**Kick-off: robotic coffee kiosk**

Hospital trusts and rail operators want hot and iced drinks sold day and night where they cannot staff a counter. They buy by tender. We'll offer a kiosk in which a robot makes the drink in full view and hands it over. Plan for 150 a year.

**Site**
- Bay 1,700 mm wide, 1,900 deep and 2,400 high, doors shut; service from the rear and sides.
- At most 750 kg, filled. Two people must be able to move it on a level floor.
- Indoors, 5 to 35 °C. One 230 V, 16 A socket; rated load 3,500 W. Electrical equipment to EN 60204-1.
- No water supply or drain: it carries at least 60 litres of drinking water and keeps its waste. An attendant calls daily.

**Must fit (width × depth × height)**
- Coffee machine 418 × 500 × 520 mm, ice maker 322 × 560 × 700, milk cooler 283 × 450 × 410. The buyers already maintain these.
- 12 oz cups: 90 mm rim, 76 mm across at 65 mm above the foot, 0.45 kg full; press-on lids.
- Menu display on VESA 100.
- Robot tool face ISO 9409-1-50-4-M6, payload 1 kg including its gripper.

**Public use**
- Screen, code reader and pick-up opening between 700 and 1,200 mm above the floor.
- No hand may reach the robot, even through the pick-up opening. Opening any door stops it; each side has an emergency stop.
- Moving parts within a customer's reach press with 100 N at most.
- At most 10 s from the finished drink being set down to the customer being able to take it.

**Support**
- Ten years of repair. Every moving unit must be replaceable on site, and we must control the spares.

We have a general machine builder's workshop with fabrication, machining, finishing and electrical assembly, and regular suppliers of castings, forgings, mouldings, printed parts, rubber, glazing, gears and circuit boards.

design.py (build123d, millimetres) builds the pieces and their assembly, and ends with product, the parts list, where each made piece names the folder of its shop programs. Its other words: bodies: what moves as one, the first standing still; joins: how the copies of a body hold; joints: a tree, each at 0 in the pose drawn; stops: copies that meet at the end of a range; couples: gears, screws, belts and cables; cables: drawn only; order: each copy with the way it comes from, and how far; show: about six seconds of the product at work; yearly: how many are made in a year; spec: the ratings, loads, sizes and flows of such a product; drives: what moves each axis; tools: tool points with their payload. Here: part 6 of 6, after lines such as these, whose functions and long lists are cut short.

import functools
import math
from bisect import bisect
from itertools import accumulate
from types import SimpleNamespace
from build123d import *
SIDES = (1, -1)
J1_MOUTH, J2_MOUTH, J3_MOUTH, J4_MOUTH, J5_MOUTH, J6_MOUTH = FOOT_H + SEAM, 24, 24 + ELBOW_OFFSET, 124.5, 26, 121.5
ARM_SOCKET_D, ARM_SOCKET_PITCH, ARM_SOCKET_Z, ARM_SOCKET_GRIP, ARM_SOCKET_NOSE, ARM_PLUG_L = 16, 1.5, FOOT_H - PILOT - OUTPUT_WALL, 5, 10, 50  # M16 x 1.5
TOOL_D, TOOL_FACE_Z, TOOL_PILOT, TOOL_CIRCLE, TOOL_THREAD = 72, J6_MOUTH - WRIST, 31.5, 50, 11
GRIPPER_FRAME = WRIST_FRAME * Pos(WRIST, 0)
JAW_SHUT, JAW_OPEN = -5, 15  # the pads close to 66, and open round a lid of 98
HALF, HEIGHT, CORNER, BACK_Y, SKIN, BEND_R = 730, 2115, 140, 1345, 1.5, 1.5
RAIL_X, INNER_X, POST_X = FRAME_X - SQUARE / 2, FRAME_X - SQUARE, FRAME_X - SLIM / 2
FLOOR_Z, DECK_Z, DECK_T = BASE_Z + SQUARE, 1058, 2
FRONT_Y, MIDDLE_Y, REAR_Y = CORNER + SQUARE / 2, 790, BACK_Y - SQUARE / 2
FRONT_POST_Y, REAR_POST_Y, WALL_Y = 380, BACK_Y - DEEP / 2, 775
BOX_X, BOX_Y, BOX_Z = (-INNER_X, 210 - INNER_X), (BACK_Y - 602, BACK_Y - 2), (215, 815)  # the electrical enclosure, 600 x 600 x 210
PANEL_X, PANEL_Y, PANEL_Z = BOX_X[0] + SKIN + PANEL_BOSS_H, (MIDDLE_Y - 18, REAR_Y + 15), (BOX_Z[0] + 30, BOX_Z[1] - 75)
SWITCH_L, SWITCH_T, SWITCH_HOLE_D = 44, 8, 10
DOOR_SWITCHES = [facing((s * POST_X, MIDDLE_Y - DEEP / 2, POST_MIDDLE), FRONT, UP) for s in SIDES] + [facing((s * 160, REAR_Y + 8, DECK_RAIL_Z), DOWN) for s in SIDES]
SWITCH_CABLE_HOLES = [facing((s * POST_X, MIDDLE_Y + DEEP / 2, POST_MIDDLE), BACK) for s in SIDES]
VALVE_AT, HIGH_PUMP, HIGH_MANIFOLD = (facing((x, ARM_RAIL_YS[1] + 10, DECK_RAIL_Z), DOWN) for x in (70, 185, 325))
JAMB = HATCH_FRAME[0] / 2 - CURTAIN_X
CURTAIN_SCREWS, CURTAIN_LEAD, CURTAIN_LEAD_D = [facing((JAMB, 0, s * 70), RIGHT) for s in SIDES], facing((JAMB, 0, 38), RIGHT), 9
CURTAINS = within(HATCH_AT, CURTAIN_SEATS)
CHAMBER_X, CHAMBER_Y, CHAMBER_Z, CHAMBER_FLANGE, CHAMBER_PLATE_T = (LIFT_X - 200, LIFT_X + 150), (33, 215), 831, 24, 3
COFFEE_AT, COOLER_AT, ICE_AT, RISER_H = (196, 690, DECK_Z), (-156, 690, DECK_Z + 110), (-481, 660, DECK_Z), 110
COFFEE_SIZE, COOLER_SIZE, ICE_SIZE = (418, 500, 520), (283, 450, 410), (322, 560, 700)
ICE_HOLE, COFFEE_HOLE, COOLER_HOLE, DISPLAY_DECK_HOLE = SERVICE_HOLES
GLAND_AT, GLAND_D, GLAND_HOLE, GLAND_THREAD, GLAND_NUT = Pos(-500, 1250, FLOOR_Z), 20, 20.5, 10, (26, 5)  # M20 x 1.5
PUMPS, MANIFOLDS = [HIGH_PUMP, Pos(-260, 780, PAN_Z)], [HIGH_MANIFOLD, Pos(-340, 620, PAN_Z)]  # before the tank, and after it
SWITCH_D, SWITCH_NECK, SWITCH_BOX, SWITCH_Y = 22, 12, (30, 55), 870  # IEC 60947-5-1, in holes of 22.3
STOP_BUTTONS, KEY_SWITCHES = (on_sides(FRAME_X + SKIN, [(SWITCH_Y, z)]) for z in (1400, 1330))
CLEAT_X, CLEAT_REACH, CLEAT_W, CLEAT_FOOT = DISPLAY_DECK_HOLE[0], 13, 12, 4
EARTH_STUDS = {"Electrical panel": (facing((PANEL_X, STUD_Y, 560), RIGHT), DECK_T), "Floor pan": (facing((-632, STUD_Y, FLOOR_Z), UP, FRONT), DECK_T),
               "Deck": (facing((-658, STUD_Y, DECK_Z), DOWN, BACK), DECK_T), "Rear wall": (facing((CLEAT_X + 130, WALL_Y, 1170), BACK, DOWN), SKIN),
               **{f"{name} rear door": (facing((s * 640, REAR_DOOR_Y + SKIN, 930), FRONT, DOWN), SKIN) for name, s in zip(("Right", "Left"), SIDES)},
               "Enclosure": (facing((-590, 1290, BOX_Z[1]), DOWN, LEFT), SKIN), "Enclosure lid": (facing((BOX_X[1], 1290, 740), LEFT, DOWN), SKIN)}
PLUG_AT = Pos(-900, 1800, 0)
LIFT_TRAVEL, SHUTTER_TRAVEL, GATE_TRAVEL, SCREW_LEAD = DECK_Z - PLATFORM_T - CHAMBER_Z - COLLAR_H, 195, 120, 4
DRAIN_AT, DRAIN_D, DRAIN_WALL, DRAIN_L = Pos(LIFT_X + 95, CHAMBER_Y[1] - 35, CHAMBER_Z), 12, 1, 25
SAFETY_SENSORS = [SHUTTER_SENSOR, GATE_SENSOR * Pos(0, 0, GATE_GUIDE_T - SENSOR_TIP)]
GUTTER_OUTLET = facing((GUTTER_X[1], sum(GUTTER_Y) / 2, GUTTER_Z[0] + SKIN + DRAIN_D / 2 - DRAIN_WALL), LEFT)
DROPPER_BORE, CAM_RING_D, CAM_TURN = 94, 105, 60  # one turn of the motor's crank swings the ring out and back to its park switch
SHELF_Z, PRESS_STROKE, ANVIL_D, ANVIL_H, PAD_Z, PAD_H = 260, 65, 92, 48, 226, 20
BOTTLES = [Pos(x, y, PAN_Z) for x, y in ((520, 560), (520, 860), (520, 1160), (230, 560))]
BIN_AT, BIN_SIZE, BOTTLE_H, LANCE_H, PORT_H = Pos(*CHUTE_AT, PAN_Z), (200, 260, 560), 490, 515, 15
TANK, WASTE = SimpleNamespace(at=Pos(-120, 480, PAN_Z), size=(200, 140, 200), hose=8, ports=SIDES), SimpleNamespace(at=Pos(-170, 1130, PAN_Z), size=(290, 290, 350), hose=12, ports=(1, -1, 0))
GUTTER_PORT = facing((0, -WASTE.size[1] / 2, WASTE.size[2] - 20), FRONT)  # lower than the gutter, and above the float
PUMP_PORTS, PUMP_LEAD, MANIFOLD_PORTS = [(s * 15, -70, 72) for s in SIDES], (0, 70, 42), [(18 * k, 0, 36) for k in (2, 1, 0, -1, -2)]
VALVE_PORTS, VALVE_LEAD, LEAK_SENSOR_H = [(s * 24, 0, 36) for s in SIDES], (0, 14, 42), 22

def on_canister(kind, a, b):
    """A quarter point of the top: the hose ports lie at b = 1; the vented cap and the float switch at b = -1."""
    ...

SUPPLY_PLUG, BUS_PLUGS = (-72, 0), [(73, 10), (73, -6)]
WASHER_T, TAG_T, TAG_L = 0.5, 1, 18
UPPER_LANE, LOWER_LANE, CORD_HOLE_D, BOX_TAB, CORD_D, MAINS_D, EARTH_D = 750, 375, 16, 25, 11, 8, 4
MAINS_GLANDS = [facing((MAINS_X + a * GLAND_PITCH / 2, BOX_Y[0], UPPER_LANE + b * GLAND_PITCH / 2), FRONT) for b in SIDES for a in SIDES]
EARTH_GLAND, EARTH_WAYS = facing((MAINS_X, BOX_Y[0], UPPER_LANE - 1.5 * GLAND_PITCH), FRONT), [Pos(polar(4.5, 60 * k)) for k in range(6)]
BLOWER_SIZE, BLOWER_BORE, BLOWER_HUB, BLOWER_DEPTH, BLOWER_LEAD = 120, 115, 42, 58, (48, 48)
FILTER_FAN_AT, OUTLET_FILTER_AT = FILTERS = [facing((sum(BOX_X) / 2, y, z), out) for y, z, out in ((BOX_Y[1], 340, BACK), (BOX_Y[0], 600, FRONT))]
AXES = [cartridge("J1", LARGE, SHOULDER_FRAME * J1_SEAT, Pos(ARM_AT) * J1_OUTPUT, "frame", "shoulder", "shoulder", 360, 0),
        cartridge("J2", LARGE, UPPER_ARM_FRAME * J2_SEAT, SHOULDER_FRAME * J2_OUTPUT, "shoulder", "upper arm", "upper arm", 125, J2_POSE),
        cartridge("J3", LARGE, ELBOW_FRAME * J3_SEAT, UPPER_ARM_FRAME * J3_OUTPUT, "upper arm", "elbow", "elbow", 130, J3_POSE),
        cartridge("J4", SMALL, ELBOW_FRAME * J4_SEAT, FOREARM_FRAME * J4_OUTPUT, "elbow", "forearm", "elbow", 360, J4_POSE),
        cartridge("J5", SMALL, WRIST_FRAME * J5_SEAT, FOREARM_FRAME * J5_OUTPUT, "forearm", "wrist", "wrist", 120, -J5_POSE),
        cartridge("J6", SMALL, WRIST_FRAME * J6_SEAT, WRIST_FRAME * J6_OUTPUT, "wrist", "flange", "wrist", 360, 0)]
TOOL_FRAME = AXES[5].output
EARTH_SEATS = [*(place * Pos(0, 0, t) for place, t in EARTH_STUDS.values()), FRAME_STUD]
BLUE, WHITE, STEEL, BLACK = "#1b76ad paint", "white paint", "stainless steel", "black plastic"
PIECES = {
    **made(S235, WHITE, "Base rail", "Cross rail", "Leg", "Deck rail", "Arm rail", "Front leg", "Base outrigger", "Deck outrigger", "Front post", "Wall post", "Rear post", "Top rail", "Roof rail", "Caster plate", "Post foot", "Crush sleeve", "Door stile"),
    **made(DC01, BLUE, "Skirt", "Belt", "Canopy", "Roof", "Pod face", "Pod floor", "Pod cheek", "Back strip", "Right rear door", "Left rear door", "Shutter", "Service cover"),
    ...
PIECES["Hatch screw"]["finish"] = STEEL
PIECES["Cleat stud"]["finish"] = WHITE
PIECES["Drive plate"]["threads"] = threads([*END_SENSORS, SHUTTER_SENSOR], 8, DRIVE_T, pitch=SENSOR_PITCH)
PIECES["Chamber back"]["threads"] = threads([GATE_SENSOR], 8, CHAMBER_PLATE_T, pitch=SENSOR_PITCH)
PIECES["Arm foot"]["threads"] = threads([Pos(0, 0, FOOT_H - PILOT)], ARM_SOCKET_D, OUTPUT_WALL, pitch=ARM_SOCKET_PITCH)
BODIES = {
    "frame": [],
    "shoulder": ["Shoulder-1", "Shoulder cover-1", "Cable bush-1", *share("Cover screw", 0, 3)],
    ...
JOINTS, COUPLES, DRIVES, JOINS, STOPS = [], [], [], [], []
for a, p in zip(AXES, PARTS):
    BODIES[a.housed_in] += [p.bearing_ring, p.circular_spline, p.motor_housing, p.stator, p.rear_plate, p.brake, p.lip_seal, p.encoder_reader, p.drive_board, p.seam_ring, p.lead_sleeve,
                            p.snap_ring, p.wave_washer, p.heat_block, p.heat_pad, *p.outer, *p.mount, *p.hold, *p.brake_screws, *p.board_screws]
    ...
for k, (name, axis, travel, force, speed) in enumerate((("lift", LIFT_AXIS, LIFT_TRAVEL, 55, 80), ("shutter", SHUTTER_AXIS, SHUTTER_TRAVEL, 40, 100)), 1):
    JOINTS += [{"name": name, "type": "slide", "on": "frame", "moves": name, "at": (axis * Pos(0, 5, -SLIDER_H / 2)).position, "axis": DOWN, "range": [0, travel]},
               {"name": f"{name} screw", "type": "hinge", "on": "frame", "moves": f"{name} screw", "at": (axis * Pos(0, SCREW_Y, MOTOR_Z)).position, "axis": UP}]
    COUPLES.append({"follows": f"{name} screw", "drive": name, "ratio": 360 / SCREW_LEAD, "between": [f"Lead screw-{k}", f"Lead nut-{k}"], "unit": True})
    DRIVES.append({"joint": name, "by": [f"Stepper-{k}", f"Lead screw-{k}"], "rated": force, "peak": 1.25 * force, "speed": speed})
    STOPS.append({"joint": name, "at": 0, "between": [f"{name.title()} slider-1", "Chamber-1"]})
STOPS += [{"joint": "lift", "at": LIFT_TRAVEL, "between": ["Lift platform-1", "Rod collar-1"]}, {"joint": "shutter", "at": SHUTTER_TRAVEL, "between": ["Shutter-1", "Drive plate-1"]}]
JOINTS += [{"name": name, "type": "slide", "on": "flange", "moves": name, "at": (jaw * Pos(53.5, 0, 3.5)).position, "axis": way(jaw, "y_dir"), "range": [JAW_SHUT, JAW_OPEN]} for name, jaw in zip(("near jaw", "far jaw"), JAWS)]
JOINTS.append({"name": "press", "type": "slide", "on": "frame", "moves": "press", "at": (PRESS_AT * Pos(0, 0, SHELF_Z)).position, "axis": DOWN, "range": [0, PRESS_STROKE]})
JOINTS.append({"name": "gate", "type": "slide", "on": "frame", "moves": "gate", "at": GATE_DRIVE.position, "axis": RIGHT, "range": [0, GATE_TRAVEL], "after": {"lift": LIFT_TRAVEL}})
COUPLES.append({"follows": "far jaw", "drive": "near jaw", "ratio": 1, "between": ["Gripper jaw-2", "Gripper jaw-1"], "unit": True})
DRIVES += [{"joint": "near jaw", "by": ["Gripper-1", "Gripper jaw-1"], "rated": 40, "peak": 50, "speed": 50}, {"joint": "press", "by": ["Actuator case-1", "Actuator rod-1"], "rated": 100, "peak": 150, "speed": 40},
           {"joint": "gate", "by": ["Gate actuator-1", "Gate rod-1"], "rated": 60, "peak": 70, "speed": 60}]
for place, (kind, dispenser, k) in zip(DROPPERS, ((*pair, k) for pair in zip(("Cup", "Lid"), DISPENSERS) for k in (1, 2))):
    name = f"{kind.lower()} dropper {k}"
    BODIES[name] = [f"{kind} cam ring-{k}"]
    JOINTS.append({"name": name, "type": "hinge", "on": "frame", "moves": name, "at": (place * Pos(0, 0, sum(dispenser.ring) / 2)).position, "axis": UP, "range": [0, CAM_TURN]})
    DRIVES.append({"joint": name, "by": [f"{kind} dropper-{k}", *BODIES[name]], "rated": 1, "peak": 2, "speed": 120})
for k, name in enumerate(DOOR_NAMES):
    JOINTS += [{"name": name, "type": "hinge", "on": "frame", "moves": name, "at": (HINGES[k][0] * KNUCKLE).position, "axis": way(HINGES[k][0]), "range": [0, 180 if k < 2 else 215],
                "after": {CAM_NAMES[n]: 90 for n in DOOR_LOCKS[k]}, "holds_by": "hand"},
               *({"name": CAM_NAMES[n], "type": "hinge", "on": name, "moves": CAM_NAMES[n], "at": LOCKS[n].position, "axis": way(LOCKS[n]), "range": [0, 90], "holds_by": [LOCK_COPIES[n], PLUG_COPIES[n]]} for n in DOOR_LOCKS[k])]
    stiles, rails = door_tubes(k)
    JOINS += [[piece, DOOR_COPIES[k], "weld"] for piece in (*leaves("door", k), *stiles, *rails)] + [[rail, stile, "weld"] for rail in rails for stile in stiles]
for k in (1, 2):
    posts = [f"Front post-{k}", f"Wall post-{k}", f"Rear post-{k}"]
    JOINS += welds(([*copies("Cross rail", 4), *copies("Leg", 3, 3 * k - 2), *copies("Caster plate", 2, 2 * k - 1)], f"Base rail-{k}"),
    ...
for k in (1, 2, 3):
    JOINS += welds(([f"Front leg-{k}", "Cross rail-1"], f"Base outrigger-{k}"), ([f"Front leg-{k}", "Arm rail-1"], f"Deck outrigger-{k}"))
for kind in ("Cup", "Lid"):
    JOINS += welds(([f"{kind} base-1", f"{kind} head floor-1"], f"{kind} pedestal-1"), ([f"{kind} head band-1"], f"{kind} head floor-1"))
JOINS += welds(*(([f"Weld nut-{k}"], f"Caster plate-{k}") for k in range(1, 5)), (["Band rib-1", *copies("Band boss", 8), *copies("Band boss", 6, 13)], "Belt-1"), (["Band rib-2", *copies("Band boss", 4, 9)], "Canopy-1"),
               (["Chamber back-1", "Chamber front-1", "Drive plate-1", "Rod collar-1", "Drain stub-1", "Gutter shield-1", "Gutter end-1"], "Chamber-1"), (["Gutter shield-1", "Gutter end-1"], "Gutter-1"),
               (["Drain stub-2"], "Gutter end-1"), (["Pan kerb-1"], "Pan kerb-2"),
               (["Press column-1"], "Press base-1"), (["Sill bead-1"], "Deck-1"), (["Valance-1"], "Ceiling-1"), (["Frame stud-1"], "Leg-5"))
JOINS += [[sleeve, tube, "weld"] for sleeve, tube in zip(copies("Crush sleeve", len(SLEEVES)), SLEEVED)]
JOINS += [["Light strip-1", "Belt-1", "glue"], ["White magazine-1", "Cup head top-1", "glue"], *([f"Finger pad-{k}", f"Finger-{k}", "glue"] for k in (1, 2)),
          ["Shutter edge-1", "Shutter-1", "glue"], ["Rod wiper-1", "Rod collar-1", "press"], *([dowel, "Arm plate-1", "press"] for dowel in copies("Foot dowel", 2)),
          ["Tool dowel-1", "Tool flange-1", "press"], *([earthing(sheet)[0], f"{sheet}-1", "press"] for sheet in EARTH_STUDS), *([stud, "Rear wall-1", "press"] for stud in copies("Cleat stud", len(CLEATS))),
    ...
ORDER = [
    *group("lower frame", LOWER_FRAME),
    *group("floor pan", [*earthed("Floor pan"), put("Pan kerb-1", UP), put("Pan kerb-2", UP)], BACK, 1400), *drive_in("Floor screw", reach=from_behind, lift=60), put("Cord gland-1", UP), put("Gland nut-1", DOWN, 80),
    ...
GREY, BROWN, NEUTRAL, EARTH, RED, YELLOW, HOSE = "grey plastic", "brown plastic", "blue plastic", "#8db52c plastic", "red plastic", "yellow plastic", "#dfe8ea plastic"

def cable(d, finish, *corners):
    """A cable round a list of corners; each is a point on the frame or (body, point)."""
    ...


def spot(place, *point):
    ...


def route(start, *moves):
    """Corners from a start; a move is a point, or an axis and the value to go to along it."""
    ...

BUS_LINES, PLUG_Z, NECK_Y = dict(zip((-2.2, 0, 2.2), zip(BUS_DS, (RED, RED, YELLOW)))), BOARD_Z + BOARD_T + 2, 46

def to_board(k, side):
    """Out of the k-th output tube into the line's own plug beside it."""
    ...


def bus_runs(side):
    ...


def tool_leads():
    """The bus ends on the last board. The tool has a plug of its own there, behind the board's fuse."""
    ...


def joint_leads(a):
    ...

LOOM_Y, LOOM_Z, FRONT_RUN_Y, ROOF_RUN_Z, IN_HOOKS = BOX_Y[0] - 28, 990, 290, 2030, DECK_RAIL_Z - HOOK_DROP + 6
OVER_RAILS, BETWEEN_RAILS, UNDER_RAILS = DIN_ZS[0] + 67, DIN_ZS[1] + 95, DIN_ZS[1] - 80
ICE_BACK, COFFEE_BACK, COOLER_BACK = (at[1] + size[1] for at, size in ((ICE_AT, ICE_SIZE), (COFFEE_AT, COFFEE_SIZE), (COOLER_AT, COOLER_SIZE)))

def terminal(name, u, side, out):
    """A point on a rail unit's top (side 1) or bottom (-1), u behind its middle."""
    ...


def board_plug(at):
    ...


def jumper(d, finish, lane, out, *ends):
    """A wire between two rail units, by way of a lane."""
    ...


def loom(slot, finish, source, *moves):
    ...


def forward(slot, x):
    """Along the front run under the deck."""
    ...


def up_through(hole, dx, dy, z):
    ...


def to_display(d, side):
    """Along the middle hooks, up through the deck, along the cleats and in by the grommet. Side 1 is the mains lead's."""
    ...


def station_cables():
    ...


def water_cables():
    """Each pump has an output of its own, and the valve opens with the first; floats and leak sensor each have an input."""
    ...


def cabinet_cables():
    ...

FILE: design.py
def safety_cables():
    """To the safety relay from the four door switches, both stop buttons with their key switches, the two safety sensors and the light curtain."""
    def line(k, *moves):
        return loom(36 + k, YELLOW, ("Safety relay", 4 * k - 18, 1), *moves)
    found = []
    for k, (switch, hole) in enumerate(zip(DOOR_SWITCHES, SWITCH_CABLE_HOLES)):
        at = hole.position
        through = up_through(COFFEE_HOLE, 18, 10, DECK_Z + 30) if k == 0 else up_through(ICE_HOLE, -12, 18, DECK_Z + 40)
        found.append(line(k, *through, ("x", math.copysign(INNER_X, at.X)), ("y", REAR_POST_Y - 90), ("z", at.Z), at + Vector(0, 60, 0), switch.position))
    for k, switch in enumerate(DOOR_SWITCHES[2:], 2):
        end = spot(switch, -SWITCH_L / 2, 0, SWITCH_T / 2)
        found.append(line(k, ("y", 1278 + 5 * k), ("x", end.X - 30), ("z", end.Z - 1), ("y", end.Y), ("x", end.X)))
    for k, (key, stop, through) in enumerate(zip(KEY_SWITCHES, STOP_BUTTONS, ((COFFEE_HOLE, -14, 10), (ICE_HOLE, -6, -4))), 4):
        low, high, half = spot(key, 0, 0, -47), spot(stop, 0, 0, -47), Vector(0, 0, SWITCH_BOX[0] / 2)
        found += [line(k, *up_through(*through, DECK_Z + 190), ("x", low.X), ("y", low.Y), low - half), cable(4, YELLOW, low + half, high - half)]
    shutter, gate = (spot(place, 0, 0, -18) for place in SAFETY_SENSORS)
    found += [line(6, *forward(42, shutter.X - 20), ("z", shutter.Z), Vector(shutter.X, shutter.Y + 40, shutter.Z), shutter), line(7, *forward(43, gate.X), ("y", gate.Y + 15), ("z", gate.Z), gate)]
    for k, (stick, wall, s) in enumerate(zip(CURTAINS, CHAMBER_X[::-1], SIDES), 8):
        end = spot(stick * CURTAIN_LEAD, 0, 0, -JAMB)
        found.append(line(k, *forward(36 + k, wall + s * 20), ("y", end.Y), end))
    return found


def mains_cables():
    inlet, gland, plug = terminal("Terminal row", -14.5, 1, 22), GLAND_AT.position, spot(PLUG_AT, 0, 0, 18)
    found = [cable(CORD_D, "black rubber", *route(plug, ("y", plug.Y - 80), (plug.X + 120, plug.Y - 240, CORD_D / 2), (gland.X, gland.Y + 200, CORD_D / 2), ("y", gland.Y), ("z", UPPER_LANE - 20), ("x", inlet.X), inlet))]
    for finish, u, out in ((BROWN, 8, 20), (NEUTRAL, -8, 28)):
        found += [jumper(3.5, finish, BETWEEN_RAILS + 20, out, ("Terminal row", u - 8, -1), ("Isolator", u, -1)), jumper(3.5, finish, OVER_RAILS, out, ("Isolator", u, 1), ("Leakage breaker", u, 1)),
                  jumper(3.5, finish, BETWEEN_RAILS + 20, out, ("Leakage breaker", u, -1), ("Branch breakers", 36 + u, -1))]
    def along_hooks(lane, hole, dx, dy, z):
        """Mains cables keep to the outer lanes of the rear hooks."""
        return ("y", 1208 + 9 * lane), ("z", IN_HOOKS), ("x", hole[0] - 120), Vector(hole[0] + dx, hole[1] + dy, IN_HOOKS), ("z", z)
    loads = ((*along_hooks(0, COFFEE_HOLE, 0, -18, DECK_Z + 80), ("y", COFFEE_BACK)), (*up_through(ICE_HOLE, 8, -16, DECK_Z + 80), ("y", ICE_BACK)),
             (*along_hooks(1, COOLER_HOLE, 0, -18, COOLER_AT[2] + 30), ("x", COOLER_AT[0] + 80), ("y", COOLER_BACK)),
             (("y", DISPLAY_DECK_HOLE[1] + CLEAT_REACH), ("z", IN_HOOKS), *to_display(MAINS_D, 1)))
    for k, (outlet, moves) in enumerate(zip(MAINS_GLANDS, loads)):
        x, y, z = outlet.position
        found.append(cable(MAINS_D, BLACK, *route(terminal("Branch breakers", 45 - 18 * k, 1, 20), ("z", z), ("x", x), ("y", y - 58 - 13 * (k // 2)), ("z", BOX_Z[1] + 40 + 12 * k), *moves)))
    for k, supply in enumerate(("Arm supply", "Control supply")):
        end = terminal(supply, 20, 1, 92 - 8 * k)
        found.append(cable(6, BLACK, *route(terminal("Branch breakers", -27 - 18 * k, 1, 36), ("z", OVER_RAILS + 3), ("x", end.X), ("z", BETWEEN_RAILS + 8 * k), ("y", end.Y), end)))
    return found


def earth_wires():
    """From the terminal row to each stud; those of the lid and the doors hang in a loop."""
    tags = {sheet: spot(seat, TAG_L - 2, 0, WASHER_T + TAG_T + EARTH_D / 2) for sheet, seat in zip((*EARTH_STUDS, "Frame"), EARTH_SEATS)}
    panel, pan, deck, wall, box, lid, frame = (tags[sheet] for sheet in ("Electrical panel", "Floor pan", "Deck", "Rear wall", "Enclosure", "Enclosure lid", "Frame"))
    def wire(k, *moves):
        return route(terminal("Terminal row", 26 - 10 * (k % 3), 1, 14 + 8 * (k // 3)), *moves)
    def outside(k, level, *moves):
        """Through the k-th way of the earth gland, and up or down before the enclosure."""
        (x, y, z), off = (EARTH_GLAND * EARTH_WAYS[k]).position, EARTH_WAYS[k].position.Y
        return wire(k, ("z", z), Vector(x, 1150, z), ("y", y - 88 + off), ("z", level), *moves)
    lower, over, rear, loop = terminal("Terminal row", 18, -1, 24), BOX_Z[1] + 100, ("y", REAR_Y - 35), Vector(0, 0, 90)
    runs = [route(lower, ("z", BETWEEN_RAILS + 30), Vector(panel.X, lower.Y, panel.Z), panel),
            wire(6, ("z", box.Z), box), wire(7, ("z", OVER_RAILS), ("x", lid.X - 70), ("z", BETWEEN_RAILS), Vector(lid.X, lid.Y, BETWEEN_RAILS), lid),
            outside(0, over, ("y", DISPLAY_DECK_HOLE[1]), ("z", IN_HOOKS), ("x", CLEAT_X), ("z", DECK_Z + 20), wall - Vector(0, 0, 45), wall),
            outside(3, frame.Z, ("x", frame.X), frame), outside(4, over + 10, rear, ("x", deck.X), ("z", deck.Z), deck), outside(5, pan.Z, pan - Vector(0, 100, 0), pan)]
    for k, name, moves in ((1, "right rear door", (("z", LOOM_Z - 8), ("x", 640))), (2, "left rear door", (("x", -600),))):
        tag = tags[name.capitalize()]
        runs.append([*outside(k, over, rear, *moves, ("z", (tag - loop).Z)), (name, tag - loop), (name, tag)])
    return [cable(EARTH_D, EARTH, *corners) for corners in runs]


def panel_cables():
    mid = BETWEEN_RAILS
    found = [jumper(4, RED, mid + 15, 70, ("Arm supply", -30, 1), ("Contactor", 16, -1)), jumper(4, RED, OVER_RAILS, 22, ("Contactor", 12, 1), ("Drive fuses", 8, 1)),
             jumper(4, RED, mid + 5, 62, ("Drive fuses", 12, -1), ("Arm controller", 15, 1)), jumper(4, BLACK, mid - 13, 76, ("Arm supply", -20, 1), ("Arm controller", 5, 1)),
             jumper(4, BLACK, mid, 76, ("Arm supply", -10, 1), ("Drive fuses", 4, -1)),
             jumper(5, GREY, mid + 10, 70, ("Drive fuses", -6, -1), ("Hatch contactor", -8, -1)), jumper(5, GREY, mid, 54, ("Hatch contactor", 18, -1), ("Lift driver", -12, 1)),
             jumper(5, GREY, mid - 13, 46, ("Lift driver", -4, 1), ("Shutter driver", -8, 1)), jumper(5, GREY, mid - 7, 30, ("Control supply", -8, 1), ("Control fuses", 12, -1)),
             jumper(5, GREY, mid - 4, 38, ("Control fuses", 4, -1), ("Computer", 15, 1)), jumper(4, GREY, mid - 6, 22, ("Control fuses", -4, -1), ("Router", 8, 1)),
             jumper(4, GREY, mid + 12, 14, ("Control fuses", -12, -1), ("Safety relay", 6, -1)), jumper(4, GREY, OVER_RAILS, 14, ("Safety relay", 10, 1), ("Contactor", 0, 1)),
             jumper(4, GREY, OVER_RAILS, 14, ("Safety relay", -10, 1), ("Hatch contactor", -5, 1)), jumper(4, YELLOW, mid + 2, 20, ("Safety relay", 0, -1), ("Arm controller", -15, 1)),
             jumper(5, NEUTRAL, mid - 13, 62, ("Router", -8, 1), ("Computer", -15, 1)), jumper(5, NEUTRAL, mid - 7, 68, ("Router", 0, 1), ("Arm controller", -5, 1)),
             jumper(4, GREY, UNDER_RAILS, 18, ("Lift driver", 0, -1), ("Shutter driver", 0, -1))]
    (supply, loop), fuse, contact = (board_plug((SUPPLY_PLUG[0], SUPPLY_PLUG[1] + s * 3.8)) for s in SIDES), terminal("Control fuses", -6, -1, 95), terminal("Contactor", -12, -1, 76)
    for start, end, lane in ((board_plug(BUS_PLUGS[0]), terminal("Computer", 20, -1, 96), LOWER_LANE), (board_plug(BUS_PLUGS[1]), terminal("Lift driver", 8, -1, 26), PANEL_Z[0] + 15)):
        found.append(cable(4, GREY, *route(start, ("x", end.X), ("z", lane), ("y", end.Y), end)))
    blower = spot(FILTER_FAN_AT, *BLOWER_LEAD, -BLOWER_DEPTH)
    found.append(cable(4, GREY, *route(terminal("Control fuses", 6, -1, 88), ("z", mid), ("x", blower.X), ("z", blower.Z), blower)))
    return [*found, cable(5, GREY, *route(supply, ("x", fuse.X), ("y", fuse.Y), fuse)), cable(4, GREY, *route(loop, ("x", -530), ("z", mid + 10), Vector(contact.X, contact.Y, mid + 10), contact))]


def hoses():
    """Bottles, manifold, first pump, valve, tank, second pump, manifold, coffee machine and ice maker; their drains, the chamber's and the gutter's fall to the waste canister."""
    def arch(start, z, end):
        return cable(TANK.hose, HOSE, *route(start, ("z", z), (end.X, end.Y, z), end))
    gather, feed = ([spot(manifold, *port) for port in MANIFOLD_PORTS] for manifold in MANIFOLDS)
    filling, feeding = ([spot(pump, *port) for port in PUMP_PORTS] for pump in PUMPS)
    tank, waste = ([spot(kind.at * on_canister(kind, s, 1), 0, 0, PORT_H) for s in kind.ports] for kind in (TANK, WASTE))
    valve, drain = [spot(VALVE_AT, *port) for port in VALVE_PORTS], spot(DRAIN_AT, 0, 0, -DRAIN_L)
    found = [arch(spot(bottle, 0, 0, LANCE_H), 740 + 10 * k, gather[k]) for k, bottle in enumerate(BOTTLES)]
    found += [arch(gather[4], 900, filling[0]), arch(filling[1], 900, valve[0]), arch(valve[1], 440, tank[0]), arch(tank[1], 450, feeding[0]), arch(feeding[1], 300, feed[0])]
    for k, (hole, back) in enumerate(((COFFEE_HOLE, COFFEE_BACK), (ICE_HOLE, ICE_BACK))):
        found += [cable(TANK.hose, HOSE, *route(feed[k + 1], ("z", 840 - 12 * k), ("y", hole[1] - 200), (hole[0] + 18, hole[1] - 4, 840 - 12 * k), ("z", DECK_Z + 160), ("y", back))),
                  cable(WASTE.hose, GREY, *route((hole[0] + 4, back, DECK_Z + 45), ("y", hole[1] + 12), ("z", 800), (waste[k].X, waste[k].Y, 650), waste[k]))]
    outlet, port = spot(GUTTER_OUTLET, 0, 0, -DRAIN_L), spot(WASTE.at * GUTTER_PORT, 0, 0, PORT_H)
    found.append(cable(WASTE.hose, GREY, outlet, outlet + Vector(45, 0, 0), (outlet.X + 45, 250, outlet.Z - 10), (port.X, 330, port.Z + 25), port - Vector(0, 60, 0), port))
    milk = Vector(COOLER_AT) + Vector(80, 310, COOLER_SIZE[2])
    return [*found, cable(WASTE.hose, GREY, *route(drain, ("z", 745), (waste[2].X, 400, 690), (waste[2].X, waste[2].Y, 590), waste[2])),
            cable(6, HOSE, *route(milk, ("z", milk.Z + 40), ("x", COFFEE_AT[0] - 160), ("z", DECK_Z + COFFEE_SIZE[2])))]


CABLES = [*station_cables(), *water_cables(), *cabinet_cables(), *safety_cables(), *mains_cables(), *earth_wires(), *panel_cables(), *hoses(), *(lead for a in AXES for lead in joint_leads(a)), *tool_leads(),
          cable(4, BLACK, *(("flange", spot(TOOL_FRAME, x, 0, z)) for x, z in ((-42, -19), (-58, -19), (-58, -60), (-35.7, -60))))]
for k, (side, (d, finish)) in enumerate(BUS_LINES.items()):
    socket, plug = (spot(AXES[0].case, 0, side, z - J1_MOUTH) for z in (ARM_SOCKET_Z + ARM_SOCKET_GRIP, -ARM_PLUG_L))
    CABLES += [loom(33 + k, finish, ("Arm controller", 6 * k - 6, -1), ("y", plug.Y), ("x", plug.X), plug), *(cable(d, finish, *corners) for corners in ([socket, *to_board(0, side)], *bus_runs(side)))]


# ---------------------------------------------------------------- serving one cup
def go(angles=(), seconds=0.25, **others):
    return {"move": {**dict(zip((a.name for a in AXES), angles)), **{name.replace("_", " "): value for name, value in others.items()}}, "seconds": seconds}


# Taught for a 12 oz cup. At each station it comes in level, and is lowered on to its seat or drawn straight down off the stack; in between the arm leans back to swing it past the machines.
SWING = [(68, -51, 10, -8, 29, -30), (77, -89, 5, -25, 84, -35), (161, -147, 6, -40, 144, -11), (213, -91, -1, -37, 92, -23), (195, -25, 2, -30, 19, -14), (172, -9, 6, 24, -2, -4)]
AT_CUPS, UNDER_CUPS = (206.9, -12.1, -18.3, -2.8, 18.6, -24.6), (206.9, -1.1, -22.5, -4.5, 14.6, -18.8)
OVER_TRAY, AT_SPOUT = (86.7, -43.3, 3, -7, 28.1, -30.1), (86.7, -40.6, 3.5, -8.3, 26, -27.4)
TO_LIDS, AT_LIDS, UNDER_LIDS = (31, -9, -3, -29, 12, -6), (44.3, 2.1, -53.1, -36.8, 49.1, -16.3), (44.3, 6.1, -54.7, -37.8, 46.8, -15.1)
TO_PRESS = [(38, -4, -20, -44, 24, -5), (74, -6, -5, -51, 11, -1), (93.4, -13.3, -0.1, -73.8, 12.9, 3.6)]
OVER_ANVIL, AT_PRESS = (91.1, 1.3, -40.6, -74.7, 38.1, 10.5), (91.1, 3.9, -41.8, -74.4, 36.7, 10)
TO_LIFT, OVER_LIFT, AT_LIFT = (100, -12, -2, -112, 9, 12), (68.1, -13.7, -3.5, -143.3, 1.5, 17.2), (68.1, 6.6, -13.3, -143.1, 0.6, 6.7)
SHORT = 0.15
SHOW = [*(go(angles) for angles in SWING), go(AT_CUPS), go(cup_dropper_2=CAM_TURN), go(UNDER_CUPS, cup_dropper_2=0), *(go(angles) for angles in SWING[::-1]),
        go(OVER_TRAY), go(AT_SPOUT, SHORT), go(AT_SPOUT), go(OVER_TRAY, SHORT), go(SWING[0]),
        go(TO_LIDS), go(AT_LIDS), go((), SHORT, lid_dropper_1=CAM_TURN), go(UNDER_LIDS, SHORT, lid_dropper_1=0),
        *(go(angles, SHORT) for angles in TO_PRESS), go(OVER_ANVIL), go(AT_PRESS, SHORT), go(press=PRESS_STROKE - 5), go(press=0), go(OVER_ANVIL, SHORT), go(TO_PRESS[-1]),
        go(TO_LIFT, SHORT), go(OVER_LIFT), go(AT_LIFT), go((), SHORT, near_jaw=JAW_OPEN), go(OVER_LIFT),
        go((), 0.7, lift=LIFT_TRAVEL), go((0, 0, 0, 0, 0, 0), 0.6, near_jaw=0, gate=GATE_TRAVEL), go((), 0.7, shutter=SHUTTER_TRAVEL)]

product = {
    "name": "Robotic coffee kiosk",
    "yearly": 150,
    "pieces": PIECES,
    "bodies": BODIES,
    "joins": JOINS,
    "joints": JOINTS,
    "stops": STOPS,
    "couples": COUPLES,
    "drives": DRIVES,
    "tools": [{"on": "Tool flange-1", "at": GRIPPER_FRAME.position, "payload_kg": 1}],
    # Mains 230 V 16 A: cord, gland, terminal row, isolator, leakage breaker, then one breaker each for the coffee machine (10 A), ice maker, milk cooler, display and the two supplies.
    #   All switchgear lies in the shut enclosure, outside the tray of the wet side; glands and entry plates seal and grip what leaves it, and a filter fan cools it.
    #   Enclosure, lid, panel, frame, floor pan, deck, rear wall and both rear doors each have an earth wire and a stud. The other sheets carry 24 V parts only.
    # Drive rail 24 V 20 A, from the arm supply through the contactor and the drive fuses:
    #   12 A: arm controller, plug and socket in the foot, and the bus (two pairs of 6.5 A, and CAN, terminated at the controller and at J6) through the six drive boards.
    #     The tool socket (3 A) and the gripper hang on the last board's tool plug, behind its resettable fuse (holds 1.1 A, trips at 2.2).
    #     The controller slows a move that would draw more: J2 lifting its rated torque at full speed takes 6.5 A, J3 with it 2.8, the brakes 1.25 and the gripper 0.7, 11.3 in all.
    #     On each drive board a bridge of 8 A for the motor (6 A, 8 peak, large; 1.5 A, 2.4 peak, small), a switch for the brake (0.25 A) and a plug for the reader of both encoders and the turn count.
    #   4 A: through the hatch contactor to the lift driver and the shutter driver, for the two steppers (1.7 A) and their encoders.
    #     Their cables carry 0 V back to the drive fuses; these and the arm controller each have a black wire to the arm supply.
    # The safety relay drops the contactor at either stop button, at any of the four door switches, and whenever neither the gate nor the shutter is shut on its safety sensor.
    #   It drops the hatch contactor while the light curtain, which lies before the shutter, is broken.
    #   A key switch that is held over closes the contactor with a door open, and the controller then only lets the arm be led by hand.
    # Control rail 24 V 10 A, from the control supply through the control fuses: computer and touchscreen (2 A each), router with the filter fan, and safety relay (1 A each), station board (8 A).
    #   Station board, with a resettable fuse for each output and one for the sensors: four self-parking droppers (0.6 A), the press (1 A) and the gate (0.5 A) behind a pole of the contactor;
    #   first pump with the fill valve (1 A), second pump (0.8 A), fans and lights; inputs for three cup sensors, four end sensors, tank full, tank low, waste full and leak.
    #   A tank that doesn't fill in five minutes means empty bottles, or a leak above them that lets air in. That, a full waste canister or a leak stops pumps, ice maker and sales; a low tank stops the second pump.
    # Data: computer to display, touchscreen, scanner, coffee machine and ice maker; RS-485 to the station board and both drivers; Ethernet through the router to the arm controller and to the camera, which the router feeds.
    "cables": CABLES,
    "order": ORDER,
    "show": SHOW,
    "spec": {"size": [None, None, HEIGHT], "grams": 550000, "volts": 230, "watts": 3500, "mates": [["Tool flange-1", f"PCD {TOOL_CIRCLE}"], ["Rear wall-1", "VESA 100"], ["Drive plate-1", "NEMA 17"]]},
}
